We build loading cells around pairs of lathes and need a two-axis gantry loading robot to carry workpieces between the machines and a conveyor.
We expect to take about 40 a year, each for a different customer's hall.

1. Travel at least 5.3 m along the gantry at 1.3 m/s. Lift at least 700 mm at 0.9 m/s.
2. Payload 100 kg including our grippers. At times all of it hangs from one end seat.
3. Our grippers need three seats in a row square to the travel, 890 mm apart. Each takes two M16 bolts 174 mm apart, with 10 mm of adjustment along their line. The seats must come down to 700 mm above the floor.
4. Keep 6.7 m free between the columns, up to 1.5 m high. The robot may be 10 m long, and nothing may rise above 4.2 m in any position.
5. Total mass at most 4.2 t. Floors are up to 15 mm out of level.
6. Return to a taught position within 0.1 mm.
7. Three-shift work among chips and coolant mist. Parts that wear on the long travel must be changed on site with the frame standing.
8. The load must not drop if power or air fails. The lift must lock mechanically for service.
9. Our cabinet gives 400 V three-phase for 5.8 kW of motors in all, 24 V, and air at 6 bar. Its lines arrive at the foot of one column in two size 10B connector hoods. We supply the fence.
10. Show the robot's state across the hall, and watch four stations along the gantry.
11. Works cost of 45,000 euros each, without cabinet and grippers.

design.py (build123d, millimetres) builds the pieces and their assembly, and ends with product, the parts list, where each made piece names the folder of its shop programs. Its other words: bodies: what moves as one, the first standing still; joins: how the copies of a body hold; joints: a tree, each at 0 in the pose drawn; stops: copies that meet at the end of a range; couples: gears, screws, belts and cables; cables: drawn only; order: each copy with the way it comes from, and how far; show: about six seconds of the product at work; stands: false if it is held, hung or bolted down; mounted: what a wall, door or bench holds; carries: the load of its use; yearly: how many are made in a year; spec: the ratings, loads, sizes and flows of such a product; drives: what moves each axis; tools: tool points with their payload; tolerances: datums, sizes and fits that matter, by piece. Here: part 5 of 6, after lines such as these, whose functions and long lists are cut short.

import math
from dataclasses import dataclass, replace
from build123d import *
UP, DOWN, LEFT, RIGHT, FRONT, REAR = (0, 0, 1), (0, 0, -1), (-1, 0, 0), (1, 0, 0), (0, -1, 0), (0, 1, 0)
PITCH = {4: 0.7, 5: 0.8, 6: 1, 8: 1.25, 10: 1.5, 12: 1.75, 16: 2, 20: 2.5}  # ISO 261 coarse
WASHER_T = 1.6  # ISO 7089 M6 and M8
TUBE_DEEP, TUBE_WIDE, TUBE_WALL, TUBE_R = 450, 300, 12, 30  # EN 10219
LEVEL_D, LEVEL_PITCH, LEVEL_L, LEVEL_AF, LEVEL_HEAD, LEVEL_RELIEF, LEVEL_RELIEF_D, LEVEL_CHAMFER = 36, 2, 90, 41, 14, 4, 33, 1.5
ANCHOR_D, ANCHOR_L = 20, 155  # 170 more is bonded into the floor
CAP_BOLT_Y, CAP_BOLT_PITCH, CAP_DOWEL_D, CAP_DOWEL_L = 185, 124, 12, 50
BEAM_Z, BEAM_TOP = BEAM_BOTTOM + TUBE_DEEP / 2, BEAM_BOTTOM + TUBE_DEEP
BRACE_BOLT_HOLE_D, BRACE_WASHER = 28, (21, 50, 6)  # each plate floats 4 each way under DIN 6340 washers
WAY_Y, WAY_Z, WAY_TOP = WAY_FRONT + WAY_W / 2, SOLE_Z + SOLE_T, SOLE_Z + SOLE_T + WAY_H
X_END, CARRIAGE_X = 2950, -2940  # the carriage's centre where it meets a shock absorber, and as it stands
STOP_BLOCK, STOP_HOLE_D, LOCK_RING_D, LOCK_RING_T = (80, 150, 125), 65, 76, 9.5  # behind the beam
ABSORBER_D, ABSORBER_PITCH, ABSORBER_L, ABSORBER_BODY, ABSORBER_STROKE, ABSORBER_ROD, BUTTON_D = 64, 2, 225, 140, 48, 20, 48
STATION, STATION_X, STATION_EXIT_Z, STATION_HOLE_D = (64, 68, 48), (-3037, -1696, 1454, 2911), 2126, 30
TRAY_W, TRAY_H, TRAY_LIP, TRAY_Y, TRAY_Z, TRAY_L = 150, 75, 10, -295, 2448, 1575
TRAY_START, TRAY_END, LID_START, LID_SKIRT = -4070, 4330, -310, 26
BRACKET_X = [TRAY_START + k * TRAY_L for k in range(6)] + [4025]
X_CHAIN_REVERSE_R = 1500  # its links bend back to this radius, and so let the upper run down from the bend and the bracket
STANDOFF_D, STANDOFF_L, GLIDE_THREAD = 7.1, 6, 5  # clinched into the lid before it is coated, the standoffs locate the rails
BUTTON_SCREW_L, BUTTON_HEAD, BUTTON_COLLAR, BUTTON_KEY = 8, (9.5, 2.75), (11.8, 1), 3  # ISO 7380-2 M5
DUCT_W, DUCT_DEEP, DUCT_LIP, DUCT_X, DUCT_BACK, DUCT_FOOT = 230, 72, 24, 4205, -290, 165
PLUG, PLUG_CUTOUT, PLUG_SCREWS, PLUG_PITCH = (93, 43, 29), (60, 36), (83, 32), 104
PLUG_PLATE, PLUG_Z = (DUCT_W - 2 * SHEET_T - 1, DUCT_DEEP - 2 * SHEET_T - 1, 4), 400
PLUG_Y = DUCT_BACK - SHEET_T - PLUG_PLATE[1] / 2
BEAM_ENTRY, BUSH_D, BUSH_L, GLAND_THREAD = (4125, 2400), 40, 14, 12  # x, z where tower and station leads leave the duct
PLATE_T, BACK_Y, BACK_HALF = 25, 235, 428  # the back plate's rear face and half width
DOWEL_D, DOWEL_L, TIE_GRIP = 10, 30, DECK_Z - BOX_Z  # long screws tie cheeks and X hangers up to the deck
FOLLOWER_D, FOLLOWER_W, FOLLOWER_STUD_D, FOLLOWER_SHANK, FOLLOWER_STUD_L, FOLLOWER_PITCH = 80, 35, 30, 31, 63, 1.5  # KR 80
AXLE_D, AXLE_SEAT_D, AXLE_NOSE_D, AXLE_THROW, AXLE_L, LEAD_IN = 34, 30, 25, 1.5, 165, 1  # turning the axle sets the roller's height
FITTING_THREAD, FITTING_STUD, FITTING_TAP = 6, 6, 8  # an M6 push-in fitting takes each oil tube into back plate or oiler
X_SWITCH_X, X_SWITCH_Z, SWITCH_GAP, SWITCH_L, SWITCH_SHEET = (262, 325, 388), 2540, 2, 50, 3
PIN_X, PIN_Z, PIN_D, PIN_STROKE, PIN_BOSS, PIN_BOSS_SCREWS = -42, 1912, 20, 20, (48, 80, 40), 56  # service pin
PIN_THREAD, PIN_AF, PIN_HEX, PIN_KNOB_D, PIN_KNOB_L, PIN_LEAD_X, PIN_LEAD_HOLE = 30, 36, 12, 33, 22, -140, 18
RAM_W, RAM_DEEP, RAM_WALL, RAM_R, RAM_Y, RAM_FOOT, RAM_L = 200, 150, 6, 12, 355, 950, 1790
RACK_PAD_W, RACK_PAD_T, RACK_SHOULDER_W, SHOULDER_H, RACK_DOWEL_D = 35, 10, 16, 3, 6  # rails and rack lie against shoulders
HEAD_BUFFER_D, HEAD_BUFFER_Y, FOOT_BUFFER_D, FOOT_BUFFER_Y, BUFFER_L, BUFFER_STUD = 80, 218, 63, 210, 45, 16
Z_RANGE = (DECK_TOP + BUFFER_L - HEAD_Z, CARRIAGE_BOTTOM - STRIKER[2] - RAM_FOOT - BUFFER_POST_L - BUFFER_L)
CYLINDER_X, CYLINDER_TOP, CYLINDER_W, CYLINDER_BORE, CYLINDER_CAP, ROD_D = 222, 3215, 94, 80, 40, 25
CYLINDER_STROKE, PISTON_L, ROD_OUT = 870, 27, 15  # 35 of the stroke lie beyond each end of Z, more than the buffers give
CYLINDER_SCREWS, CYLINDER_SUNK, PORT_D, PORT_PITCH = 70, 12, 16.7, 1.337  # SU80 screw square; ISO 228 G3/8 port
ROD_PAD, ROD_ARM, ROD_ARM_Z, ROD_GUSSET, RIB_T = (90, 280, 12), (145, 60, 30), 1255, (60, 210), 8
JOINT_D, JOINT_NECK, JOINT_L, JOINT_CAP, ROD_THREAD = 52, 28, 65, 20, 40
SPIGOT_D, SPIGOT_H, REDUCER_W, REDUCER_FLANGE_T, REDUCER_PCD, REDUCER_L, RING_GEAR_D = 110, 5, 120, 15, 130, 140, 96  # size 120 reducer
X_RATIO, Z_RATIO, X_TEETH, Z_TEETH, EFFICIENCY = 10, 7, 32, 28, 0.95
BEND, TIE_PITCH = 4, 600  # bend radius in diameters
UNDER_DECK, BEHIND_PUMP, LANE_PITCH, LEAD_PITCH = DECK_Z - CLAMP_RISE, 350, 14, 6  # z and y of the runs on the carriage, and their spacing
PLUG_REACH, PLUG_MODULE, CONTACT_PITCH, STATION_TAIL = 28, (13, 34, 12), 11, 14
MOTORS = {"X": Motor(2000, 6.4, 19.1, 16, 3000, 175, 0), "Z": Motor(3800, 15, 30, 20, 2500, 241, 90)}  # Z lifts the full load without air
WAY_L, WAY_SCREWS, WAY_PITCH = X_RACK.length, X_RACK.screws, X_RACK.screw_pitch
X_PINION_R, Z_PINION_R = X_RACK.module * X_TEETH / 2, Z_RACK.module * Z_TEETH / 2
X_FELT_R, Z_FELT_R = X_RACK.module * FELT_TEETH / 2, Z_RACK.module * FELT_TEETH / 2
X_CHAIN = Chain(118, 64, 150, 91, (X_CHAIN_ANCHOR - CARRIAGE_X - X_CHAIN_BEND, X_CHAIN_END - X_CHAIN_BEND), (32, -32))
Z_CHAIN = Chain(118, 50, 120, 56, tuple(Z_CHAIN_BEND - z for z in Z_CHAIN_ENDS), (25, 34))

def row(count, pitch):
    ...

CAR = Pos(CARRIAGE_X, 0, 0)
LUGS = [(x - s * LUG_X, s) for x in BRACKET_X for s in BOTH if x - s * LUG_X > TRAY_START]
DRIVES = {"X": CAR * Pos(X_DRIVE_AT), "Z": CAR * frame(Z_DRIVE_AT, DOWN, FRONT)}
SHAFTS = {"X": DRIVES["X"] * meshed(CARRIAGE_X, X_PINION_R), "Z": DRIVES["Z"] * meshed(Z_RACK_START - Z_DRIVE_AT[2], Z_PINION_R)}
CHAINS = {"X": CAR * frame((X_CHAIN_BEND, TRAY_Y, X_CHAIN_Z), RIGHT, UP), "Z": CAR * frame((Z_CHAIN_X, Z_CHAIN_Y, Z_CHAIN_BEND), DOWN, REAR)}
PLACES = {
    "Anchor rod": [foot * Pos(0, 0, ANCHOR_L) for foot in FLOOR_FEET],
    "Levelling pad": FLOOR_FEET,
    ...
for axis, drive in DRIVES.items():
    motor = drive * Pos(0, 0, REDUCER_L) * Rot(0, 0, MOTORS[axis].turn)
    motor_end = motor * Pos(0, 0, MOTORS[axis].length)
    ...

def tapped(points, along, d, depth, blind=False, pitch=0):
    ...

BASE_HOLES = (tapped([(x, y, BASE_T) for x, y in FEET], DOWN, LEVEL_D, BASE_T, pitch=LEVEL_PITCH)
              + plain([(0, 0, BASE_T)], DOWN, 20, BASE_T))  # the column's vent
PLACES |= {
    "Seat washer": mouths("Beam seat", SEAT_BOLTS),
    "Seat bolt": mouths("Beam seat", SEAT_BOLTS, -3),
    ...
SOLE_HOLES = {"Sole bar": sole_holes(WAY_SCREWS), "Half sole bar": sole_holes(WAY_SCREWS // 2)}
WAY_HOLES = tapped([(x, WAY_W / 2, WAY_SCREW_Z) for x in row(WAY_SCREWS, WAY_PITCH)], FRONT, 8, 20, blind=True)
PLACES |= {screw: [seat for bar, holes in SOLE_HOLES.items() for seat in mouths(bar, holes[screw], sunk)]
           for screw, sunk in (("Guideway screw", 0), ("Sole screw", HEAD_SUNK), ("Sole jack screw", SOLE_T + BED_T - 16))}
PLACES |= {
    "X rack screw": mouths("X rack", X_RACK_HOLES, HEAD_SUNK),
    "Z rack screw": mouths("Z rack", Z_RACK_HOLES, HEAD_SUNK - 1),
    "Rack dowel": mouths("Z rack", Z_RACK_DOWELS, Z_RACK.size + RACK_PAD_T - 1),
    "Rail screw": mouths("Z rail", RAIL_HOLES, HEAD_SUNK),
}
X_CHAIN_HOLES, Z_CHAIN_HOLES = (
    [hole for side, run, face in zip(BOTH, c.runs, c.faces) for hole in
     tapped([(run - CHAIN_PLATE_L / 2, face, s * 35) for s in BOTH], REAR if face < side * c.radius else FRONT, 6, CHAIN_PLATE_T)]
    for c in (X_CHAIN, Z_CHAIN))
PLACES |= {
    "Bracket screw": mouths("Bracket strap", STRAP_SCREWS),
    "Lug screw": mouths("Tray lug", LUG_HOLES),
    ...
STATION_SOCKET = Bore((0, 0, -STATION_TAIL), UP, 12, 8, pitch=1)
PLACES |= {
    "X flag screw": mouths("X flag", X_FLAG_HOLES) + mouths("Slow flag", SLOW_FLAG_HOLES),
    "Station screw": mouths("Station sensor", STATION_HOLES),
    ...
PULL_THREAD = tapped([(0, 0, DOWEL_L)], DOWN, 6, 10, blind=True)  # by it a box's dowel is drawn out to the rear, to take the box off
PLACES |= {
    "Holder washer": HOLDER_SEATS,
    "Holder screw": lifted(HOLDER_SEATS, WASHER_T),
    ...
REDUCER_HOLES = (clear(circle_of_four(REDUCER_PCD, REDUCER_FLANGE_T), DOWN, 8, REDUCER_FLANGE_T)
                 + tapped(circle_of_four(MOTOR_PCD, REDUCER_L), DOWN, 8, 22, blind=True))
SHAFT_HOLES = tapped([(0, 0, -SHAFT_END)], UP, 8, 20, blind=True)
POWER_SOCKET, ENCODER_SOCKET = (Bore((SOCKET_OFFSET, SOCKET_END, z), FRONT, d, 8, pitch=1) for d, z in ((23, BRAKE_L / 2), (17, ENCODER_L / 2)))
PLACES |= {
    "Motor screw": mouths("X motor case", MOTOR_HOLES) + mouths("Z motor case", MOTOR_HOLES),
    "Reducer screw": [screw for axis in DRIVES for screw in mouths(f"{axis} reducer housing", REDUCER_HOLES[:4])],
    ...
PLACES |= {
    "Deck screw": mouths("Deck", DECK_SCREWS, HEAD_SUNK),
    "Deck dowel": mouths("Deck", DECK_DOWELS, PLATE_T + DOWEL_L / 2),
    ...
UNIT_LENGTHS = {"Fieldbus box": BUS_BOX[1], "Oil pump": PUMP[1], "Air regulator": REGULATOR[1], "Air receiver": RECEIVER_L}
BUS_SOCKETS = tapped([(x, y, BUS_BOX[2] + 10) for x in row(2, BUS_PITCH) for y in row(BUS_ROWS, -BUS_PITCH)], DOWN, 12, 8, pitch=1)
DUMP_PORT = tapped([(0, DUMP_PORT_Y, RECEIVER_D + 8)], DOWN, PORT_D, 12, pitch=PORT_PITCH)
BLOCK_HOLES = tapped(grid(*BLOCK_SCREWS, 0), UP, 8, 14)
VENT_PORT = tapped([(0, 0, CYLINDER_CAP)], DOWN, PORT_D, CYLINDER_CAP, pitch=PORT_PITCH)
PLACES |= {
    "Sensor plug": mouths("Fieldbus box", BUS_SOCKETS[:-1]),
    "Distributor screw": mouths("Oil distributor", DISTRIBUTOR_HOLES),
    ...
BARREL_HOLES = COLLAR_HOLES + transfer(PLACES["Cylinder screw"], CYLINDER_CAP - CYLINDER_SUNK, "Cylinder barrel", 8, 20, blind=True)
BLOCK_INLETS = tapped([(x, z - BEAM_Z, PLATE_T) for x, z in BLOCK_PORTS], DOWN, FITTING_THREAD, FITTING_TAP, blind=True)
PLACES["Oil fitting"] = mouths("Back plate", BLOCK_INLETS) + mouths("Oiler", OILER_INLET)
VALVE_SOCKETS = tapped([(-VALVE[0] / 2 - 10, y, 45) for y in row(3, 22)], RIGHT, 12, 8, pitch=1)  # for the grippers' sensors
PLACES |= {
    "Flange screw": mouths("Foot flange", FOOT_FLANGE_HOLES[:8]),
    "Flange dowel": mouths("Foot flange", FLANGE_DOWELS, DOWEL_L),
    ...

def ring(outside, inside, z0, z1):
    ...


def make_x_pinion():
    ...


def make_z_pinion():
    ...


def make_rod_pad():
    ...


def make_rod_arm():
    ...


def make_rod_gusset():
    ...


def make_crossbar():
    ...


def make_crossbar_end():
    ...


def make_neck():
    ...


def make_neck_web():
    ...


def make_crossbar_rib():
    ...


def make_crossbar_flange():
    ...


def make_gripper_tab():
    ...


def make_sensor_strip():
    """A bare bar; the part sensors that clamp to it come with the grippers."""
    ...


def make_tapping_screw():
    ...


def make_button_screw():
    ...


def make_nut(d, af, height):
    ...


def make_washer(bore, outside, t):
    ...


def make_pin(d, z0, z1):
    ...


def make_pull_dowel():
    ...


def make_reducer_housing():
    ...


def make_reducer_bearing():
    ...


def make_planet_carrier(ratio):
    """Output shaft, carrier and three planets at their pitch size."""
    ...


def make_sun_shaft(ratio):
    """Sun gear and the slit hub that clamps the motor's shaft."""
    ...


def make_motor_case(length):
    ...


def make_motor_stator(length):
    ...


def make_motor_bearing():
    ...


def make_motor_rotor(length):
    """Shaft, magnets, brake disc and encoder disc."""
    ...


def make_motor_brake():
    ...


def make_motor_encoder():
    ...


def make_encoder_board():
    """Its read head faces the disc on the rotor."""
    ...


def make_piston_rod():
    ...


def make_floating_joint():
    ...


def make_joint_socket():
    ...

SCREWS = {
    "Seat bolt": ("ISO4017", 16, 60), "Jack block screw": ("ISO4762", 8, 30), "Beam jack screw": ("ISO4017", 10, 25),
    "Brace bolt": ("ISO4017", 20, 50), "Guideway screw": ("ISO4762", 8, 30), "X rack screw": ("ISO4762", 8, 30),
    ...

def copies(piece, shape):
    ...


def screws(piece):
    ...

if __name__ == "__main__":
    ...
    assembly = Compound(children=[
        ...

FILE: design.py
        *copies("Rod pad", make_rod_pad()),  # Rod pad
        *copies("Rod arm", make_rod_arm()),  # Rod arm
        *copies("Rod gusset", make_rod_gusset()),  # Rod gusset
        *copies("Floating joint", make_floating_joint()),  # Floating joint
        *copies("Joint socket", make_joint_socket()),  # Joint socket
        *copies("Piston rod", make_piston_rod()),  # Piston rod
        *copies("Crossbar", make_crossbar()),  # Crossbar
        *copies("Crossbar end", make_crossbar_end()),  # Crossbar end
        *copies("Neck", make_neck()),  # Neck
        *copies("Neck web", make_neck_web()),  # Neck web
        *copies("Crossbar rib", make_crossbar_rib()),  # Crossbar rib
        *copies("Crossbar flange", make_crossbar_flange()),  # Crossbar flange
        *copies("Gripper tab", make_gripper_tab()),  # Gripper tab
        *copies("Sensor strip", make_sensor_strip()),  # Sensor strip
        *copies("X reducer housing", make_reducer_housing()),  # X reducer housing
        *copies("X reducer bearing", make_reducer_bearing()),  # X reducer bearing
        *copies("X planet carrier", make_planet_carrier(X_RATIO)),  # X planet carrier
        *copies("X sun shaft", make_sun_shaft(X_RATIO)),  # X sun shaft
        *copies("X pinion", make_x_pinion()),  # X pinion
        *copies("X motor case", make_motor_case(MOTORS["X"].length)),  # X motor case
        *copies("X motor stator", make_motor_stator(MOTORS["X"].length)),  # X motor stator
        *copies("X motor rotor", make_motor_rotor(MOTORS["X"].length)),  # X motor rotor
        *copies("X motor bearing", make_motor_bearing()),  # X motor bearing
        *copies("X motor brake", make_motor_brake()),  # X motor brake
        *copies("X motor encoder", make_motor_encoder()),  # X motor encoder
        *copies("X motor encoder board", make_encoder_board()),  # X motor encoder board
        *copies("Z reducer housing", make_reducer_housing()),  # Z reducer housing
        *copies("Z reducer bearing", make_reducer_bearing()),  # Z reducer bearing
        *copies("Z planet carrier", make_planet_carrier(Z_RATIO)),  # Z planet carrier
        *copies("Z sun shaft", make_sun_shaft(Z_RATIO)),  # Z sun shaft
        *copies("Z pinion", make_z_pinion()),  # Z pinion
        *copies("Z motor case", make_motor_case(MOTORS["Z"].length)),  # Z motor case
        *copies("Z motor stator", make_motor_stator(MOTORS["Z"].length)),  # Z motor stator
        *copies("Z motor rotor", make_motor_rotor(MOTORS["Z"].length)),  # Z motor rotor
        *copies("Z motor bearing", make_motor_bearing()),  # Z motor bearing
        *copies("Z motor brake", make_motor_brake()),  # Z motor brake
        *copies("Z motor encoder", make_motor_encoder()),  # Z motor encoder
        *copies("Z motor encoder board", make_encoder_board()),  # Z motor encoder board
        *copies("Seat washer", make_washer(17, 30, 3)),  # Seat washer
        *screws("Seat bolt"),  # Seat bolt
        *copies("Seat dowel", make_pin(CAP_DOWEL_D, 0, CAP_DOWEL_L)),  # Seat dowel
        *screws("Jack block screw"),  # Jack block screw
        *screws("Beam jack screw"),  # Beam jack screw
        *copies("Brace washer", make_washer(*BRACE_WASHER)),  # Brace washer
        *screws("Brace bolt"),  # Brace bolt
        *screws("Sole screw"),  # Sole screw
        *screws("Sole jack screw"),  # Sole jack screw
        *screws("Guideway screw"),  # Guideway screw
        *screws("X rack screw"),  # X rack screw
        *screws("Z rack screw"),  # Z rack screw
        *copies("Rack dowel", make_pin(RACK_DOWEL_D, 0, DOWEL_L)),  # Rack dowel
        *screws("Rail screw"),  # Rail screw
        *screws("Bracket screw"),  # Bracket screw
        *screws("Lug screw"),  # Lug screw
        *screws("Lead rail screw"),  # Lead rail screw
        *copies("Lid screw", make_tapping_screw()),  # Lid screw
        *copies("Glide standoff", ring(STANDOFF_D, GLIDE_THREAD, 0, STANDOFF_L)),  # Glide standoff
        *copies("Glide screw", make_button_screw()),  # Glide screw
        *screws("Stay screw"),  # Stay screw
        *screws("Duct screw"),  # Duct screw
        *copies("Duct cover screw", make_tapping_screw()),  # Duct cover screw
        *screws("Connector screw"),  # Connector screw
        *screws("Chain anchor screw"),  # Chain anchor screw
        *screws("Chain end screw"),  # Chain end screw
        *screws("Chain mast screw"),  # Chain mast screw
        *screws("Chain arm screw"),  # Chain arm screw
        *screws("X flag screw"),  # X flag screw
        *screws("Station arm screw"),  # Station arm screw
        *screws("Station screw"),  # Station screw
        *screws("Tower bracket screw"),  # Tower bracket screw
        *screws("Tower screw"),  # Tower screw
        *copies("Holder washer", make_washer(8.4, 16, WASHER_T)),  # Holder washer
        *screws("Holder screw"),  # Holder screw
        *copies("Axle washer", make_washer(6.4, 12, WASHER_T)),  # Axle washer
        *screws("Axle screw"),  # Axle screw
        *screws("Wiper screw"),  # Wiper screw
        *screws("Box screw"),  # Box screw
        *copies("Box dowel", make_pull_dowel()),  # Box dowel
        *copies("Deck dowel", make_pin(DOWEL_D, 0, DOWEL_L)),  # Deck dowel
        *copies("Hanger dowel", make_pin(DOWEL_D, 0, DOWEL_L)),  # Hanger dowel
        *screws("Deck screw"),  # Deck screw
        *screws("Cheek screw"),  # Cheek screw
        *screws("Cheek tie screw"),  # Cheek tie screw
        *screws("X hanger screw"),  # X hanger screw
        *screws("Z hanger screw"),  # Z hanger screw
        *screws("X post screw"),  # X post screw
        *screws("Z post screw"),  # Z post screw
        *screws("Mount screw"),  # Mount screw
        *screws("Ear screw"),  # Ear screw
        *screws("Shelf screw"),  # Shelf screw
        *screws("Striker screw"),  # Striker screw
        *screws("Boss screw"),  # Boss screw
        *screws("Distributor screw"),  # Distributor screw
        *screws("Brush screw"),  # Brush screw
        *screws("Motor screw"),  # Motor screw
        *screws("Reducer screw"),  # Reducer screw
        *screws("Pinion screw"),  # Pinion screw
        *copies("Mesh washer", make_washer(10.5, 20, 2)),  # Mesh washer
        *screws("X mesh screw"),  # X mesh screw
        *screws("Z mesh screw"),  # Z mesh screw
        *screws("Jack plate screw"),  # Jack plate screw
        *screws("Mesh jack screw"),  # Mesh jack screw
        *copies("Mesh jack nut", make_nut(8, 13, 6.8)),  # Mesh jack nut
        *screws("Block screw"),  # Block screw
        *screws("Collar screw"),  # Collar screw
        *screws("Cylinder screw"),  # Cylinder screw
        *screws("Switch plate screw"),  # Switch plate screw
        *copies("Switch plate nut", make_nut(6, 10, 5.2)),  # Switch plate nut
        *screws("Switch bracket screw"),  # Switch bracket screw
        *screws("Mast screw"),  # Mast screw
        *screws("Chain bracket screw"),  # Chain bracket screw
        *screws("Guard screw"),  # Guard screw
        *screws("Oiler screw"),  # Oiler screw
        *screws("Unit screw"),  # Unit screw
        *screws("Flange screw"),  # Flange screw
        *copies("Flange dowel", make_pin(DOWEL_D, 0, DOWEL_L)),  # Flange dowel
        *screws("Post screw"),  # Post screw
        *screws("Head screw"),  # Head screw
        *screws("Arm screw"),  # Arm screw
        *screws("Z flag screw"),  # Z flag screw
        *screws("Valve screw"),  # Valve screw
        *screws("Strip screw"),  # Strip screw
    ])


# ---------------------------------------------------------------- product: pieces
def named(*pieces):
    """All copies of these pieces."""
    return [f"{piece}-{k + 1}" for piece in pieces for k in range(len(PLACES[piece]))]


def place_of(copy):
    piece, _, number = copy.rpartition("-")
    return PLACES[piece][int(number) - 1]


def listed(vector):
    return [round(v, 3) + 0.0 for v in vector]


def axis_of(copy):
    return listed(Plane(place_of(copy)).z_dir)


def female(holes):
    return [{"male": False, "d": h.d, "pitch": h.pitch, "from": listed(h.at), "to": listed(Vector(h.at) + Vector(h.along) * h.depth)} for h in holes if h.pitch]


def male(d, pitch, z0, z1):
    return [{"male": True, "d": d, "pitch": pitch, "from": [0, 0, z0], "to": [0, 0, z1]}]


def outside(sockets):
    return [thread | {"male": True} for thread in female(sockets)]


def coupling_nut(socket):
    return female([replace(socket, at=(0, 0, 0), along=DOWN)])


def bought(name, finish, material, grams, threads=()):
    return {"bought": name, "finish": finish, "material": material, "grams": grams} | ({"threads": threads} if threads else {})


STEEL, SHEET, SHAFT_STEEL, GEAR_STEEL, ALUMINIUM = "mild steel S235", "steel DC01", "steel C45", "case-hardening steel 16MnCr5", "aluminium 6061-T6"
BEARING_STEEL, STRONG_STEEL = "bearing steel 100Cr6", "structural steel S355"
GREY, WHITE, ORANGE, DARK, ZINC, BLACK = "#c3c4c5 paint", "#e4e6e8 paint", "#e2701f paint", "#353334 paint", "zinc steel", "blackened steel"
MADE = {
    (STEEL, GREY): ["Base plate", "Left column", "Right column", "Rear gusset", "Side gusset", "Head gusset", "Column cap", "Beam seat", "Seat rib", "End rib",
                    "Left beam", "Middle beam", "Right beam", "Diaphragm", "End cover", "Brace pad", "Stop block", "Slow flag",
                    "Bracket strap", "Bracket web", "Connector plate", "Chain bracket", "Chain rib", "Chain mast", "Mast gusset", "Switch plate",
                    "Ram tube", "Foot flange", "Rail pad", "Rack pad", "Chain arm", "Rod pad", "Rod arm", "Rod gusset",
                    "Crossbar", "Crossbar end", "Neck", "Neck web", "Crossbar rib", "Crossbar flange", "Gripper tab"],
    (STRONG_STEEL, GREY): ["Head flange", "Head plate"],
    (STEEL, WHITE): ["Brace plate", "Brace bar"],
    (STEEL, ZINC): ["Levelling pad", "Jack block", "X flag", "Z flag", "Wiper plate", "Z switch bracket"],
    (STEEL, BLACK): ["Mesh plate", "Buffer post", "X switch bracket", "Tower bracket", "Tower cheek", "Duct stay"],
    (STEEL, DARK): ["Sensor strip", "Sole bar", "Half sole bar"],
    (STEEL, ORANGE): ["Jack plate"],
    (SHEET, GREY): ["Open tray", "Anchor tray", "Covered tray", "End tray", "Tray end", "Tray lug", "Tray lid", "End lid", "Lower duct", "Upper duct",
                    "Duct cover", "Guard"],
    (SHAFT_STEEL, ZINC): ["Levelling screw", "Roller holder"],
    (SHAFT_STEEL, BLACK): ["Roller axle", "End washer"],
    (GEAR_STEEL, BLACK): ["X pinion", "Z pinion"],
    (ALUMINIUM, ORANGE): ["Back plate", "Deck", "Shelf", "Cylinder mount", "Mount ear", "X hanger", "Z hanger", "X felt post", "Z felt post",
                          "Deck cheek", "Pin boss", "Striker pad", "Right roller box", "Left roller box", "Oiler"],
    (ALUMINIUM, "aluminium"): ["Lead rail", "Station arm"],
    ("felt", "dark grey felt"): ["Wiper felt"],
    ("UHMW-PE", "#c3c4c5 plastic"): ["Glide rail"],
}
PIECES = {name: {"folder": name.lower().replace(" ", "_"), "material": material, "finish": finish}
          for (material, finish), names in MADE.items() for name in names}
for tube in ("Left beam", "Middle beam", "Right beam", "Ram tube", "Crossbar"):
    PIECES[tube]["inside"] = DARK  # mill scale, not paint
PIECES["Base plate"]["threads"] = female(BASE_HOLES)
PIECES["Levelling screw"]["threads"] = male(LEVEL_D, LEVEL_PITCH, 0, LEVEL_L - LEVEL_RELIEF)
PIECES |= {name: {"bought": f"{standard} M{d}x{length}"} for name, (standard, d, length) in SCREWS.items()}
PIECES["X rack screw"]["finish"] = PIECES["Z rack screw"]["finish"] = PIECES["Station screw"]["finish"] = PIECES["Strip screw"]["finish"] = BLACK
AIR_CYLINDER = f"air cylinder, bore {CYLINDER_BORE}, stroke {CYLINDER_STROKE}, 10 bar, with centre mounting"
ABSORBER = f"hydraulic shock absorber M64x2, stroke {ABSORBER_STROKE}, 1870 J"
X_CARRIER, Z_CARRIER = (f"energy chain {c.width} x {c.height}, R{c.radius}, with tapped steel end brackets and tie combs" for c in (X_CHAIN, Z_CHAIN))
X_CARRIER += f", gliding type without camber, reverse bend radius {X_CHAIN_REVERSE_R}"
SIGNAL_TOWER = "LED signal tower 24 V 4 W, three tiers, on a pole"
FOLLOWER, ROLLER = "sealed cam follower KR80 PP", "sealed yoke track roller NUTR3072"
PLUNGER, JOINT = "indexing plunger M30x1.5, pin 20, with a detent at each end and position sensor 24 V", "floating joint M20x1.5"
PIECES |= {
    "Anchor rod": {"bought": f"ROD M{ANCHOR_D}x{ANCHOR_L}"}, "Anchor washer": {"bought": "ISO7089 M20"}, "Anchor nut": {"bought": "ISO4032 M20"},
    "Seat washer": {"bought": "ISO7089 M16"}, "Mesh washer": {"bought": "ISO7089 M10"},
    "Holder washer": {"bought": "ISO7089 M8"}, "Axle washer": {"bought": "ISO7089 M6"},
    "Switch plate nut": {"bought": "ISO4032 M6"}, "Earth nut": {"bought": "ISO4032 M6"}, "Clamp nut": {"bought": "ISO4032 M5"},
    "Mesh jack nut": {"bought": "ISO4032 M8"}, "Switch nut": {"bought": "ISO4035 M12x1"},
    "Glide standoff": {"bought": f"STANDOFF M{GLIDE_THREAD}x{STANDOFF_L}"},
    "Lid screw": {"bought": "TAPPING 4.2x9.5"}, "Duct cover screw": {"bought": "TAPPING 4.2x9.5"},
    "Seat dowel": {"bought": f"ISO2338 {CAP_DOWEL_D}x{CAP_DOWEL_L}"}, "Rack dowel": {"bought": f"ISO2338 {RACK_DOWEL_D}x{DOWEL_L}"},
    **{f"{joint} dowel": {"bought": f"ISO2338 {DOWEL_D}x{DOWEL_L}"} for joint in ("Deck", "Hanger", "Flange")},
    "Box dowel": bought(f"dowel pin ISO 8735 {DOWEL_D}x{DOWEL_L}, hardened and ground, with pull thread M6 and air flat", "steel", BEARING_STEEL, 16,
                        female(PULL_THREAD)),
    "Brace washer": bought("heavy washer DIN 6340 21 x 50 x 6", ZINC, SHAFT_STEEL, 76),
    "Glide screw": bought(f"flanged button head screw ISO 7380-2 M{GLIDE_THREAD}x{BUTTON_SCREW_L}, thread lock", ZINC, "bolt steel 23MnB4", 2.5,
                          male(GLIDE_THREAD, PITCH[GLIDE_THREAD], 0, -BUTTON_SCREW_L)),
    "Upper bed": bought("epoxy chocking resin, 3.1 l, poured", "#353334 plastic", "resin", 4900),
    "Lower bed": bought("epoxy chocking resin, 2.6 l, poured", "#353334 plastic", "resin", 4100),
    "Anchor resin": bought("epoxy anchor resin, poured", "#353334 plastic", "resin", 3),
    "Levelling nut": bought("thin hexagon nut M36x2", ZINC, STEEL, 230, female(tapped([(0, 0, 0)], UP, LEVEL_D, 18, pitch=LEVEL_PITCH))),
    "Shaft key": bought("parallel key DIN 6885 A 8x7x40", "steel", SHAFT_STEEL, 17),
    "Guideway": bought("flat guideway 35 x 60, in the rack's length, hardened and ground", "steel", BEARING_STEEL, 23500, female(WAY_HOLES)),
    "X rack": bought("rack module 3, 29 x 29, hardened and ground", BLACK, SHAFT_STEEL, 8200),
    "Z rack": bought("rack module 2, 24 x 24, hardened and ground", BLACK, SHAFT_STEEL, 5100),
    "Z rail": bought("profile rail HGR25 x 1720, hardened and ground", "steel", BEARING_STEEL, 5500),
    "Guide block": bought("linear ball guide block HGW25CC, sealed, oiled from above", "steel", BEARING_STEEL, 590, female(BLOCK_HOLES)),
    "Follower stud": bought(FOLLOWER, "steel", BEARING_STEEL, 780, male(FOLLOWER_STUD_D, FOLLOWER_PITCH, FOLLOWER_SHANK, FOLLOWER_STUD_L)),
    "Follower ring": bought(FOLLOWER, "steel", BEARING_STEEL, 850),
    "Roller hub": bought(ROLLER, "steel", BEARING_STEEL, 150),
    "Roller ring": bought(ROLLER, "steel", BEARING_STEEL, 550),
    "Oiler felt": bought("grooved felt block 60 x 56", "dark grey felt", "felt", 50),
    "Rack brush": bought("wiper brush with nylon bristles", "black plastic", "PA6", 45),
    "Wiper spacer": bought("spacer sleeve 6.4 x 10 x 5", ZINC, STEEL, 2),
    "Shock absorber": bought(ABSORBER, BLACK, SHAFT_STEEL, 2300, male(ABSORBER_D, ABSORBER_PITCH, -ABSORBER_BODY / 2, ABSORBER_BODY / 2)),
    "Absorber plunger": bought(ABSORBER, "steel", SHAFT_STEEL, 650),
    "Lock ring": bought("locking ring M64x2", BLACK, SHAFT_STEEL, 95, female(tapped([(0, 0, 0)], UP, ABSORBER_D, LOCK_RING_T, pitch=ABSORBER_PITCH))),
    "Z buffer": bought("cellular polyurethane buffer 80 x 45, 450 J in 33 mm, stud M10", "#e6e1d3 plastic", "TPU", 260, male(10, 1.5, 0, -BUFFER_STUD)),
    "Foot buffer": bought("cellular polyurethane buffer 63 x 45, 280 J in 33 mm, stud M10", "#e6e1d3 plastic", "TPU", 170, male(10, 1.5, 0, -BUFFER_STUD)),
    "X chain": bought(X_CARRIER, "#2a2a2b plastic", "PA6-GF30", 7200, female(X_CHAIN_HOLES[:2])),
    "X chain loop": bought(X_CARRIER, "#2a2a2b plastic", "PA6-GF30", 1300, female(X_CHAIN_HOLES[2:])),
    "Z chain": bought(Z_CARRIER, "#2a2a2b plastic", "PA6-GF30", 1700, female(Z_CHAIN_HOLES[:2])),
    "Z chain end": bought(Z_CARRIER, BLACK, STEEL, 380, female(Z_CHAIN_HOLES[2:])),
    "Cylinder barrel": bought(AIR_CYLINDER, "aluminium", ALUMINIUM, 7100, female(BARREL_HOLES)),
    "Cylinder cap": bought(AIR_CYLINDER, DARK, ALUMINIUM, 800, female(VENT_PORT)),
    "Cylinder vent": bought("sintered breather G3/8", "nickel", "brass C360", 60, male(PORT_D, PORT_PITCH, 0, -9)),
    "Cylinder gland": bought(AIR_CYLINDER, DARK, ALUMINIUM, 850),
    "Piston rod": bought(AIR_CYLINDER, "chrome", SHAFT_STEEL, 3900, male(20, 1.5, 0, -ROD_THREAD)),
    "Floating joint": bought(JOINT, BLACK, SHAFT_STEEL, 950, male(20, 1.5, 0, 2 - ROD_ARM[2])),

    "Joint socket": bought(JOINT, "#a8141c paint", SHAFT_STEEL, 250, female(tapped([(0, 0, 0)], DOWN, 20, ROD_THREAD + 3, pitch=1.5))),
    "Air regulator": bought("relieving precision regulator G1/2, 2000 l/min each way, with gauge and pressure switch 24 V", "aluminium", ALUMINIUM, 1100),
    "Air receiver": bought("air receiver 6.5 l, 11 bar, with safety valve and drain cock", "aluminium", ALUMINIUM, 2100, female(DUMP_PORT)),
    "Dump valve": bought("lockable 3/2 hand shut-off valve G3/8 with silencer", "#a8141c paint", ALUMINIUM, 280, male(PORT_D, PORT_PITCH, 0, -9)),
    "Oil pump": bought("oil lubricator 24 V 10 W with level switch and three outlets", "#d8d2b8 plastic", "PA6", 1500),
    "Oil distributor": bought("progressive oil distributor, eight push-in outlets", "aluminium", ALUMINIUM, 350),
    "Oil fitting": bought("straight push-in fitting M6 for 4 mm oil tube, with seal", "nickel", "brass C360", 9, male(FITTING_THREAD, 1, 0, -FITTING_STUD)),
    "Fieldbus box": bought("fieldbus I/O box 24 V 4 A with IO-Link, IP67, twelve M12 sockets", "#2a2a2b plastic", "PBT-GF30", 450, outside(BUS_SOCKETS)),
    "Valve block": bought("IO-Link gripper valve block 24 V 3 W, three 5/2 valves, six sensor inputs", DARK, ALUMINIUM, 750, outside(VALVE_SOCKETS)),
    "Base connector": bought("power inlet, modular heavy-duty connector size 10B, 500 V 40 A, with signal and air inserts", "aluminium", ALUMINIUM, 200),
    "Power plug": bought("keyed M23 servo connector, 630 V 28 A", "nickel", "zinc", 70, coupling_nut(POWER_SOCKET)),
    "Encoder plug": bought("keyed M17 signal connector", "nickel", "zinc", 40, coupling_nut(ENCODER_SOCKET)),
    "Sensor plug": bought("keyed M12 connector, 4 A", "black plastic", "PA6", 8, coupling_nut(BUS_SOCKETS[0])),
    "Socket cap": bought("blanking cap M12, IP67", "black plastic", "PA6", 2, coupling_nut(BUS_SOCKETS[0])),
    "Station plug": bought("keyed M12 connector, 4 A", "black plastic", "PA6", 8, coupling_nut(STATION_SOCKET)),
    "Cable clamp": bought("strain-relief clamp for six lines", "black plastic", "PA6", 40),
    "Earth lug": bought("earth ring terminal M6, 6 mm2", "nickel", "copper", 4),
    "Earth washer": bought("toothed lock washer DIN 6797 A 6.4", ZINC, SHAFT_STEEL, 0.3),
    "Cable bush": bought("push-in grommet for a 40 hole", "black rubber", "rubber EPDM", 8),
    "Cable gland": bought("cable gland M12x1.5", "black plastic", "PA6", 4, male(GLAND_THREAD, 1.5, 0, -8)),
    "Proximity switch": bought("inductive proximity sensor M12x1, 24 V PNP, range 4", "nickel", "brass C360", 30, male(12, 1, 0, SWITCH_L)),
    "Station sensor": bought("photoelectric distance sensor 24 V 2 W", "#3c3c3d plastic", "ABS", 220),
    "Service pin body": bought(PLUNGER, BLACK, SHAFT_STEEL, 250, male(PIN_THREAD, 1.5, 0, PIN_BOSS[2])),
    "Service pin": bought(PLUNGER, BLACK, SHAFT_STEEL, 390),
    "Tower foot": bought(SIGNAL_TOWER, "black plastic", "ABS", 40),
    "Tower pole": bought(SIGNAL_TOWER, "#e3e0d3 plastic", "ABS", 90),
    "Green lamp": bought(SIGNAL_TOWER, "#2f8f2a plastic", "PC", 50),
    "Amber lamp": bought(SIGNAL_TOWER, "#d4ad1c plastic", "PC", 50),
    "Red lamp": bought(SIGNAL_TOWER, "#c2202a plastic", "PC", 50),
    "Tower cap": bought(SIGNAL_TOWER, "#eeeeea plastic", "ABS", 10),
}
RATIOS = {"X": X_RATIO, "Z": Z_RATIO}
for axis, ratio in RATIOS.items():
    reducer = f"planetary reducer size 120, {ratio}:1, 5 arcmin, with taper roller output bearings and clamp hub"
    servo = MOTORS[axis]
    motor = f"AC servo motor {servo.watts} W 400 V {servo.rpm} rpm with {servo.brake} Nm brake, absolute encoder and PTC thermal protector"
    felt = f"felt lubricating pinion on its axle ({axis} rack)"
    PIECES |= {
        f"{axis} reducer housing": bought(reducer, DARK, SHAFT_STEEL, 5000, female(REDUCER_HOLES)),
        f"{axis} reducer bearing": bought(reducer, "steel", BEARING_STEEL, 220),
        f"{axis} planet carrier": bought(reducer, "steel", GEAR_STEEL, 1700, female(SHAFT_HOLES)),
        f"{axis} sun shaft": bought(reducer, "steel", GEAR_STEEL, 550),
        f"{axis} motor case": bought(motor, DARK, ALUMINIUM, 12 * servo.length),
        f"{axis} motor stator": bought(motor, "copper", "electrical steel M270-35A", 35 * (servo.length - 64)),
        f"{axis} motor rotor": bought(motor, "steel", SHAFT_STEEL, 16 * servo.length),
        f"{axis} motor bearing": bought(motor, "steel", BEARING_STEEL, 130),
        f"{axis} motor brake": bought(motor, DARK, ALUMINIUM, 1700, outside([POWER_SOCKET])),
        f"{axis} motor encoder": bought(motor, "#4a4a4c paint", ALUMINIUM, 450, outside([ENCODER_SOCKET])),
        f"{axis} motor encoder board": bought(motor, "green plastic", "FR4", 15),
        f"{axis} felt axle": bought(felt, BLACK, SHAFT_STEEL, 70, male(8, 1.25, 0, 14)),
        f"{axis} felt pinion": bought(felt, "dark grey felt", "felt", 20),
    }

# ---------------------------------------------------------------- product: bodies, joins and joints
CARRIAGE_FRAME = ["Back plate", "Deck", "Deck screw", "Deck dowel", "Deck cheek", "Cheek screw", "Cheek tie screw", "Shelf", "Shelf screw",
                  "Cylinder mount", "Mount screw", "Mount ear", "Ear screw", "X hanger", "X hanger screw", "Z hanger", "Z hanger screw", "Hanger dowel",
                  "X felt post", "X post screw", "Z felt post", "Z post screw", "Pin boss", "Boss screw", "Striker pad", "Striker screw"]
DECK_CLAMP, DECK_EARTH = ["Cable clamp-5", "Clamp screw-9", "Clamp screw-10"], ["Earth washer-4", "Earth lug-4", "Earth screw-3"]
DUCT_EARTH = ["Earth washer-2", "Earth lug-2", "Earth screw-1", "Earth washer-1", "Earth lug-1", "Earth nut-1"]
COLUMN_EARTH = ["Earth washer-3", "Earth lug-3", "Earth screw-2"]
DUCT_BUSH, RAM_BUSH, *LEAD_BUSHES = named("Cable bush")
BUS_CAP, *VALVE_CAPS = named("Socket cap")
BLOCK_FITTINGS, OILER_FITTINGS = named("Oil fitting")[:len(BLOCK_INLETS)], named("Oil fitting")[len(BLOCK_INLETS):]
BODIES = {
    "frame": named("Base plate", "Middle beam"),
    "carriage": named(
        *CARRIAGE_FRAME, "Right roller box", "Left roller box", "Box screw", "Box dowel", "Roller holder", "Holder screw", "Follower stud",
        "Holder washer", "Roller axle", "Axle washer", "Axle screw", "Roller hub", "Wiper felt", "Wiper spacer", "Wiper plate", "Wiper screw",
        "Oiler", "Oiler felt", "Oiler screw", "Oil distributor", "Distributor screw", "Rack brush", "Brush screw", "Dump valve", "Chain mast screw",
        "Oil fitting", "Guide block", "Block screw", "Mesh plate", "Reducer screw", "Motor screw", "Mesh washer", "Jack plate", "Jack plate screw",
        "Mesh jack screw", "Mesh jack nut", "Switch plate", "Switch plate screw", "Switch plate nut", "Switch bracket screw",
        "Proximity switch", "Switch nut", "Power plug", "Encoder plug", "Sensor plug",
        "Chain bracket", "Chain rib", "Chain bracket screw", "Chain mast", "Mast gusset", "Mast screw", "Chain end screw",
        "X chain loop", "Z chain",  # both roll link by link, and only one end of each is fast to the carriage
        "Guard", "Guard screw", *UNIT_LENGTHS, "Unit screw", "Service pin body", "Cylinder barrel", "Cylinder cap", "Cylinder vent",
        "Cylinder gland", "Cylinder screw", "Collar screw", *[f"{axis} {piece}" for axis in DRIVES for piece in (
            "reducer housing", "reducer bearing", "motor case", "motor stator", "motor bearing", "motor brake", "motor encoder",
            "motor encoder board", "mesh screw", "felt axle", "switch bracket")]) + DECK_CLAMP + DECK_EARTH + [BUS_CAP],
    "ram": named(
        "Ram tube", "Foot flange", "Head flange", "Head plate", "Head screw", "Rail pad", "Z rail", "Rail screw", "Rack pad", "Z rack",
        "Z rack screw", "Z flag", "Z flag screw", "Buffer post", "Post screw", "Z buffer", "Chain arm", "Arm screw", "Chain arm screw",
        "Valve block", "Valve screw", "Rod pad", "Rod arm", "Rod gusset", "Floating joint", "Joint socket", "Piston rod", "Crossbar",
        "Crossbar end", "Neck", "Neck web", "Crossbar rib", "Crossbar flange", "Flange screw", "Flange dowel", "Gripper tab", "Sensor strip",
        "Strip screw", "Z chain end", "Foot buffer", "Rack dowel") + [RAM_BUSH] + VALVE_CAPS,
    "service pin": named("Service pin"),
}
X_RANGE = (-X_END - CARRIAGE_X, X_END - CARRIAGE_X)
JOINTS = [
    {"name": "X", "type": "slide", "on": "frame", "moves": "carriage", "at": [CARRIAGE_X, WAY_Y, BEAM_Z], "axis": RIGHT, "range": X_RANGE},
    {"name": "Z", "type": "slide", "on": "carriage", "moves": "ram", "at": [CARRIAGE_X, RAM_Y, BEAM_Z], "axis": UP, "range": Z_RANGE},
    {"name": "service pin", "type": "slide", "on": "carriage", "moves": "service pin", "at": [CARRIAGE_X + PIN_X, BACK_Y, PIN_Z], "axis": REAR,
     "range": [0, PIN_STROKE], "holds_by": named("Service pin body", "Service pin")},
]
COUPLES = []


def turning(name, members):
    """A body that spins on the carriage, about the z of its first copy."""
    BODIES[name] = members
    JOINTS.append({"name": name, "type": "hinge", "on": "carriage", "moves": name, "at": listed(place_of(members[0]).position), "axis": axis_of(members[0])})


def nearest(copy, *pieces):
    return min(named(*pieces), key=lambda other: (place_of(other).position - place_of(copy).position).length)


def guideway_at(point):
    return next(way for way, place in zip(named("Guideway"), PLACES["Guideway"])
                if abs((place.position - point).X) <= WAY_L / 2 and abs((place.position - point).Z) < TUBE_DEEP / 2)


def welds(piece, *others):
    """Each copy of the piece is welded to the nearest copy of the others."""
    return [[copy, nearest(copy, *others), "weld"] for copy in named(piece)]


# Pinions and rollers run over all lengths of their rack or guideway; each couple names the length that it stands on
for k, (axis, pinion_r, felt_r) in enumerate((("X", X_PINION_R, X_FELT_R), ("Z", Z_PINION_R, Z_FELT_R)), 1):
    turning(f"{axis} pinion", named(f"{axis} pinion", f"{axis} planet carrier") + [f"Shaft key-{k}", f"End washer-{k}", f"Pinion screw-{k}"])
    turning(f"{axis} rotor", named(f"{axis} motor rotor", f"{axis} sun shaft"))
    turning(f"{axis} felt pinion", named(f"{axis} felt pinion"))
    for wheel, radius in ((f"{axis} pinion", pinion_r), (f"{axis} felt pinion", felt_r)):
        COUPLES.append({"follows": wheel, "drive": axis, "ratio": math.degrees(1 / radius), "between": [f"{wheel}-1", nearest(f"{wheel}-1", f"{axis} rack")]})
    COUPLES.append({"follows": f"{axis} rotor", "drive": f"{axis} pinion", "ratio": RATIOS[axis],
                    "between": named(f"{axis} sun shaft", f"{axis} planet carrier"), "unit": True})
for k, tyre in enumerate(named("Roller ring", "Follower ring"), 1):
    turning(f"roller {k}", [tyre])
    COUPLES.append({"follows": f"roller {k}", "drive": "X", "between": [tyre, guideway_at(place_of(tyre).position)], "friction": True})

# MAG fillet welds on steel, full butt welds at the beam's splices, TIG on trays and duct.
COLUMN_TUBES, BEAM_TUBES = ("Left column", "Right column"), ("Left beam", "Middle beam", "Right beam")
TRAY_PIECES, BED_PIECES = ("Open tray", "Anchor tray", "Covered tray", "End tray"), ("Upper bed", "Lower bed")
LUG_TRAYS = [named(*TRAY_PIECES)[min((x - TRAY_START) // TRAY_L, 5)] for x, _ in LUGS]
JOINS = [
    *welds("Base plate", *COLUMN_TUBES), *welds("Column cap", *COLUMN_TUBES),
    *[join for rib in ("Rear gusset", "Side gusset") for join in welds(rib, *COLUMN_TUBES) + welds(rib, "Base plate")],
    *welds("Head gusset", *COLUMN_TUBES), *welds("Head gusset", "Column cap"),
    *[[pad, tube, "weld"] for pad, tube in zip(named("Brace pad"), named("Left beam", "Left column", "Right beam", "Right column"))],
    *[[wall, tube, "weld"] for wall, tube in zip(named("Diaphragm"), named("Middle beam", "Left beam", "Left beam", "Middle beam", "Right beam", "Right beam"))],
    *welds("Left beam", "Middle beam"), *welds("Right beam", "Middle beam"), *welds("End cover", *BEAM_TUBES), *welds("Stop block", *BEAM_TUBES),
    *welds("Beam seat", *BEAM_TUBES), *[join for rib in ("Seat rib", "End rib") for join in welds(rib, *BEAM_TUBES) + welds(rib, "Beam seat")],
    *[[bed, tube, "glue"] for bed in named(*BED_PIECES) for tube in named(*BEAM_TUBES)],
    *[[bar, nearest(bar, *BED_PIECES), "glue"] for bar in named(*SOLE_HOLES)],
    *[[resin, nearest(resin, piece), "glue"] for resin in named("Anchor resin") for piece in ("Anchor rod", "Levelling pad")],
    *welds("Brace plate", "Brace bar"), *welds("Bracket web", "Bracket strap"), *welds("Tray end", "End tray"), *welds("Upper duct", "Lower duct"),
    *[[lug, tray, "weld"] for lug, tray in zip(named("Tray lug"), LUG_TRAYS)],
    *welds("Connector plate", "Lower duct"), *welds("Tower cheek", "Tower bracket"), *welds("Chain rib", "Chain bracket"), *welds("Mast gusset", "Chain mast"),
    *[join for piece in ("Foot flange", "Head flange", "Rail pad", "Rack pad", "Rod pad") for join in welds(piece, "Ram tube")],
    *welds("Rod arm", "Rod pad"), *welds("Rod gusset", "Rod pad"), *welds("Rod gusset", "Rod arm"),
    *[join for piece in ("Crossbar end", "Neck", "Neck web", "Crossbar rib", "Gripper tab") for join in welds(piece, "Crossbar")],
    *[join for piece in ("Neck", "Neck web", "Crossbar rib") for join in welds(piece, "Crossbar flange")],
    # Dowels are m6 in H7 holes, and are held by retaining compound
    *[[dowel, nearest(dowel, seat), "press"] for seat, joints in (
        ("Column cap", ["Seat"]), ("Back plate", ["Box", "Deck", "Hanger"]), ("Rack pad", ["Rack"]), ("Crossbar flange", ["Flange"]))
      for joint in joints for dowel in named(f"{joint} dowel")],
    [DUCT_BUSH, "Upper duct-1", "press"], [RAM_BUSH, "Ram tube-1", "press"], *[[bush, nearest(bush, *BEAM_TUBES), "press"] for bush in LEAD_BUSHES],
    *[[standoff, nearest(standoff, "Tray lid"), "press"] for standoff in named("Glide standoff")],
    *[[f"{axis} sun shaft-1", f"{axis} motor rotor-1", "clamp"] for axis in DRIVES],
]
# In a trial assembly, after welding and before painting, each pair is screwed together and aligned, and its dowel holes are drilled and
# reamed through both pieces at once. The pieces stay together as a set, and their dowels locate them in the final assembly
MATCHED = [["Foot flange", "Crossbar flange"], ["Deck", "Back plate"], ["Back plate", "Z hanger"]]


# ---------------------------------------------------------------- product: order of assembly
def share(piece, k, among):
    """The k-th of so many equal shares of a piece's copies."""
    size = len(PLACES[piece]) // among
    return named(piece)[k * size:(k + 1) * size]


def first(members):
    return {"put": members}


def put(members, way, travel=150):
    return {"put": members, "from": listed(way), "travel": travel}


def drive_in(members, travel=0, side=1):
    """Steps that bring each copy in along its own axis."""
    ways = {}
    for copy in members:
        piece = copy.rpartition("-")[0]
        ways.setdefault((piece, *axis_of(copy)), []).append(copy)
    return [put(group, Vector(way) * side, travel or (SCREWS[piece][2] + 5 if piece in SCREWS else 60)) for (piece, *way), group in ways.items()]


def aside(name, steps, way=None, travel=150, path=None):
    """A group that is built on the bench, and the step that brings it in."""
    members = [f"@{name}"]
    return [{"group": name, "steps": steps}, {"put": members, "path": path} if path else put(members, way, travel) if way else first(members)]


def column_steps(k):
    return [first(share("Base plate", k, 2)), put(named(COLUMN_TUBES[k]), UP), put(share("Column cap", k, 2), UP),
            put(share("Rear gusset", k, 2), REAR), put(share("Side gusset", 2 * k, 4), LEFT), put(share("Side gusset", 2 * k + 1, 4), RIGHT),
            put(share("Head gusset", k, 2), (RIGHT, LEFT)[k], 300), put(share("Brace pad", 2 * k + 1, 4), FRONT),
            *drive_in(share("Levelling nut", k, 2) + share("Levelling screw", k, 2), 1000)]


def box_steps(k):
    """A roller box with its rollers, and what fastens it to the back plate."""
    box = [("Right roller box-1", "Left roller box-1", "Right roller box-2", "Left roller box-2")[k]]
    out = Vector(axis_of(box[0]))
    bench = [first(box), put(share("Roller holder", k, 4), out, 110), *drive_in(share("Holder washer", k, 4) + share("Holder screw", k, 4)),
             *[put([stud, tyre], -out, 80) for stud, tyre in zip(share("Follower stud", k, 4), share("Follower ring", k, 4))],
             put(share("Roller hub", k, 4) + share("Roller ring", k, 4), -out, 120)]
    if out.Z > 0:
        bench += [put(share("Deck cheek", k, 2), out), *drive_in(share("Cheek screw", k, 2))]
    return [*aside(f"roller box {k + 1}", bench, out, 150),
            *drive_in(share("Roller axle", k, 4), AXLE_L + 5),
            *drive_in([copy for piece in ("Box dowel", "Box screw", "Axle washer", "Axle screw") for copy in share(piece, k, 4)])]


def drive_steps(k, axis, way):
    """Reducer, mesh plate and pinion go in as one; then the mesh is set and the motor goes on.

    For a change, a ball-end key reaches the reducer's screws past its motor flange, and the pinion passes through the mesh plate."""
    out, centre = Vector(axis_of(f"{axis} reducer housing-1")), (DRIVES[axis] * Pos(0, 0, REDUCER_FLANGE_T)).position
    bench = [first(named(*[f"{axis} {piece}" for piece in ("reducer housing", "reducer bearing", "planet carrier", "sun shaft")])),
             put(share("Mesh plate", k, 2), -out, 80), put(share("Shaft key", k, 2), Plane(SHAFTS[axis]).x_dir, 12),
             *[{"put": [screw], "path": [listed(out * 30), listed(place_of(screw).position - centre)]} for screw in share("Reducer screw", k, 2)],
             put(named(f"{axis} pinion"), -out, 70), *drive_in(share("End washer", k, 2) + share("Pinion screw", k, 2))]
    return [*aside(f"{axis} gear unit", bench, way, 250), *drive_in(share("Mesh washer", k, 2) + named(f"{axis} mesh screw")),
            *drive_in(share("Jack plate", k, 2) + share("Jack plate screw", k, 2) + share("Mesh jack nut", k, 2) + share("Mesh jack screw", k, 2)),
            put(named(*[f"{axis} motor {piece}" for piece in ("case", "stator", "rotor", "bearing", "brake", "encoder", "encoder board")]), out, 80),
            *drive_in(share("Motor screw", k, 2))]


def lid_steps(k):
    """The glide rails go onto a lid on the bench; worn ones are changed from above."""
    return [first(share("Tray lid", k, 2)), put(share("Glide standoff", k, 2), DOWN), *drive_in(share("Glide rail", k, 2) + share("Glide screw", k, 2))]


def switch_steps(k):
    nuts = share("Switch nut", k, 6)
    return [*drive_in(share("Proximity switch", k, 6), 40), *drive_in(nuts[:1], 40), *drive_in(nuts[1:], 40)]


BEAM_STEPS = [
    first(named("Middle beam")), put(["Diaphragm-1"], LEFT, 600), put(["Diaphragm-4"], RIGHT, 600),
    *aside("left beam end", [first(named("Left beam")), put(["Diaphragm-2"], RIGHT, 600), put(["Diaphragm-3"], LEFT, 600)], LEFT),
    *aside("right beam end", [first(named("Right beam")), put(["Diaphragm-5"], LEFT, 600), put(["Diaphragm-6"], RIGHT, 600)], RIGHT),
    *drive_in(named("End cover")), put(named("Beam seat"), DOWN), put(named("Seat rib", "End rib"), UP, 500),
    put(named("Brace pad")[::2], FRONT), put(named("Stop block"), REAR),
    # The painted beam rests on its seats while the sole bars are aligned and bedded.
    *[put([bar], axis_of(bar)) for bar in named(*SOLE_HOLES)], *drive_in(named("Sole jack screw", "Sole screw")),
    {"put": named(*BED_PIECES), "in_place": "poured"},
]
RAM_STEPS = [
    first(named("Ram tube")), put(named("Foot flange"), DOWN), *drive_in(named("Head flange", "Rail pad", "Rack pad", "Rod pad")),
    put(named("Rod arm"), RIGHT), put(named("Rod gusset"), RIGHT),
    *drive_in(named("Z rail", "Rail screw", "Z rack", "Z rack screw", "Rack dowel", "Z flag", "Z flag screw", "Valve block", "Valve screw")),
    *drive_in(named("Buffer post", "Post screw", "Foot buffer")), put(named("Floating joint", "Joint socket"), UP), put(named("Guide block"), UP, 800),
]
DECK_STEPS = [
    first(named("Deck")), put(named("X hanger", "X felt post"), DOWN), put(named("Cylinder mount"), UP), put(named("Mount ear"), UP),
    *drive_in(named("X hanger screw", "X post screw", "Mount screw", "Ear screw")),
]
CARRIAGE_STEPS = [
    first(named("Back plate")), *drive_in(named("Deck dowel", "Hanger dowel")), put(named("Z hanger", "Pin boss"), REAR), put(named("Striker pad"), DOWN),
    *drive_in(named("Z hanger screw", "Boss screw", "Striker screw", "Oil distributor", "Distributor screw") + BLOCK_FITTINGS),
    put(named("Service pin body", "Service pin"), FRONT),
    *[step for k in range(3) for step in aside(f"Z switch {k + 1}", [first(share("Z switch bracket", k, 3)), *switch_steps(k + 3)], REAR)],
    *drive_in(named("Switch bracket screw")),
    # The blocks come on the ram's rails. The left pair is tightened first, the right pair as the ram is run through; then the service pin holds it.
    *aside("ram", RAM_STEPS, REAR, 400), *drive_in(named("Block screw"), 120),
    *aside("Z felt", [first(named("Z felt post")), put(named("Z felt axle", "Z felt pinion"), RIGHT, 30)], REAR, 250), *drive_in(named("Z post screw")),
    *box_steps(0), *box_steps(1), *aside("deck", DECK_STEPS, UP, 250), *drive_in(named("Deck screw", "Cheek tie screw")),
    *drive_steps(0, "X", DOWN), put(named("X felt axle", "X felt pinion"), DOWN, 30),
    *drive_in(named("Switch plate")),
    *aside("X switches", [first(named("X switch bracket")), *[step for k in range(3) for step in switch_steps(k)]], FRONT),
    *drive_in(named("Switch plate screw", "Switch plate nut", *UNIT_LENGTHS, "Unit screw", "Dump valve")),
    *aside("mast", [first(named("Chain mast")), put(named("Mast gusset"), FRONT)], UP),
    *aside("chain bracket", [first(named("Chain bracket")), put(named("Chain rib"), DOWN)], LEFT),
    *drive_in(named("Mast screw", "Chain bracket screw") + DECK_EARTH),
]
CROSSBAR_STEPS = [
    first(named("Crossbar")), *drive_in(named("Neck", "Crossbar flange", "Neck web")), put(["Crossbar rib-1"], REAR), put(["Crossbar rib-2"], FRONT),
    put(named("Gripper tab"), DOWN), *drive_in(named("Crossbar end", "Flange dowel", "Sensor strip", "Strip screw")),
]
ORDER = [
    # The columns stand loose on their pads, and follow the beam, until the frame is bolted, braced and level. Only then are seats and
    # caps reamed together for their dowels, and the anchors drilled and bonded through the feet.
    first(named("Levelling pad")),
    *[step for k in range(2) for step in aside(f"column {k + 1}", column_steps(k), UP)],
    *aside("beam", BEAM_STEPS, UP),
    *drive_in(named("Jack block", "Jack block screw", "Beam jack screw", "Seat washer", "Seat bolt")),
    *[step for k in range(2) for step in aside(f"brace {k + 1}", [first(share("Brace bar", k, 2)), put(share("Brace plate", k, 2), REAR)], FRONT)],
    *drive_in(named("Brace washer", "Brace bolt", "Seat dowel")), *drive_in(named("Anchor rod"), 1000),
    {"put": named("Anchor resin"), "in_place": "poured"}, *drive_in(named("Anchor washer", "Anchor nut"), 1000),
    *[put([way], axis_of(way)) for way in named("Guideway")], *drive_in(named("Guideway screw")),
    *[put([rack], UP) for rack in named("X rack")], *drive_in(named("X rack screw", "X flag", "Slow flag", "X flag screw")),
    *[put([body, plunger], axis_of(body)) for body, plunger in zip(named("Shock absorber"), named("Absorber plunger"))], *drive_in(named("Lock ring"), 130),
    *aside("carriage", CARRIAGE_STEPS, path=[[0, 0, 72], [0, 700, 0]]), *box_steps(2), *box_steps(3),
    *drive_in(named("Wiper felt", "Wiper spacer", "Wiper plate", "Wiper screw", "Rack brush", "Brush screw"), 25),
    *aside("shelf", [first(named("Shelf")), *drive_in(named("Oiler", "Oiler screw", "Oiler felt") + OILER_FITTINGS)], DOWN, 200),
    *drive_in(named("Shelf screw")),
    *drive_steps(1, "Z", REAR),
    *aside("ram head", [first(named("Head plate")), *drive_in(named("Z buffer"))], UP), *drive_in(named("Head screw")),
    *aside("cylinder", [first(named("Cylinder barrel", "Cylinder cap", "Cylinder gland", "Piston rod")),
                        *drive_in(named("Cylinder screw", "Cylinder vent"))], UP, 1500), *drive_in(named("Collar screw")),
    *aside("crossbar", CROSSBAR_STEPS, DOWN), *drive_in(named("Flange screw"), 200),
    *drive_in(named("Station arm", "Station arm screw")),
    *[step for k in range(len(STATION_X)) for step in aside(
        f"station {k + 1}", [first([f"Station sensor-{k + 1}"]), *drive_in([f"Station plug-{k + 1}"])], DOWN)],
    *drive_in(named("Station screw")),
    *[step for k in range(len(BRACKET_X)) for step in aside(
        f"tray bracket {k + 1}", [first([f"Bracket strap-{k + 1}"]), put([f"Bracket web-{k + 1}"], FRONT, 300)], FRONT)],
    put(named("Duct stay"), FRONT), *drive_in(named("Bracket screw", "Stay screw", "Cable gland") + LEAD_BUSHES + COLUMN_EARTH),
    *drive_in(named("Lead rail", "Lead rail screw")),
    *aside("duct", [first(named("Lower duct")), put(named("Upper duct"), UP), put(named("Connector plate"), DOWN, 300),
                    *drive_in(named("Base connector", "Connector screw"), 300), *drive_in([DUCT_BUSH] + DUCT_EARTH)], FRONT),
    *drive_in(named("Duct screw")),
    *[step for k, tray in enumerate(named(*TRAY_PIECES)) for step in aside(f"tray {k + 1}", [
        first([tray]), put([lug for lug, host in zip(named("Tray lug"), LUG_TRAYS) if host == tray], DOWN),
        *(drive_in(named("Tray end")) if tray == "End tray-1" else [])], FRONT, 250)],
    *drive_in(named("Lug screw")),
    {"put": named("X chain", "X chain loop"), "in_place": "threaded"},  # it is unrolled into the tray link by link
    put(named("Z chain", "Z chain end"), UP, 600), put(named("Chain arm"), REAR),
    *drive_in(named("Arm screw", "Chain anchor screw", "Chain end screw", "Chain mast screw", "Chain arm screw")),
    *drive_in(named("Cable clamp", "Clamp screw", "Clamp nut")),
    *drive_in(named("Power plug", "Encoder plug", "Sensor plug", "Socket cap") + [RAM_BUSH]),
    *aside("tower bracket", [first(named("Tower bracket")), put(named("Tower cheek"), RIGHT)], UP), *drive_in(named("Tower bracket screw")),
    put(named("Tower foot", "Tower pole", "Green lamp", "Amber lamp", "Red lamp", "Tower cap"), UP), *drive_in(named("Tower screw")),
    *[step for k in range(2) for step in aside(f"tray lid {k + 1}", lid_steps(k), UP)], put(named("End lid"), UP), put(named("Guard"), REAR, 300),
    *drive_in(named("Lid screw", "Duct cover", "Duct cover screw", "Guard screw")),
]


# ---------------------------------------------------------------- product: cables and hoses
JACKET, EARTH_WIRE, AIR_HOSE, OIL_TUBE = "black rubber", "#5a9a2a plastic", "#2f3f55 plastic", "#d8d2b8 plastic"
ORIGINS = {"frame": Pos(0, 0, 0), "carriage": CAR, "ram": CAR}


def laid(body, d, *corners):
    """Straight runs from corner to corner, tied at intervals and joined by bends."""
    corners = [Vector(corner) + ORIGINS[body].position for corner in corners]
    ways = [(b - a).normalized() for a, b in zip(corners, corners[1:])]
    setbacks = [0, *(d * max(BEND * math.tan(math.radians(a.get_angle(b)) / 2), 1) for a, b in zip(ways, ways[1:])), 0]
    points = []
    for k, way in enumerate(ways):
        start, end = corners[k] + way * setbacks[k], corners[k + 1] - way * setbacks[k + 1]
        spans = math.ceil((end - start).length / TIE_PITCH)
        points += [[body, listed(start + (end - start) * n / spans), listed(way)] for n in range(spans + 1)]
    return points


def round_bend(axis, chain, lane):
    """Through the bend of a chain, so far from its middle."""
    seats = [Plane(CHAINS[axis] * Rot(0, 0, -turn) * Pos(0, -chain.radius, lane)) for turn in range(0, 181, 45)]
    return [["carriage", listed(seat.origin), listed(-seat.x_dir)] for seat in seats]


def spot(copy, *at):
    """A point of this copy, from the carriage's centre."""
    return tuple((CAR.inverse() * place_of(copy) * Pos(*at)).position)


def line(d, finish, through):
    return {"d": d, "finish": finish, "through": through}


def inlet(connector, module, contact):
    """A line's start on a base connector, and the corner above it."""
    x, y, z = DUCT_X + row(2, PLUG_PITCH)[connector] + module * LANE_PITCH, PLUG_Y + contact * CONTACT_PITCH, PLUG_Z + PLUG_MODULE[2]
    return (x, y, z), (x, y, z + 40)
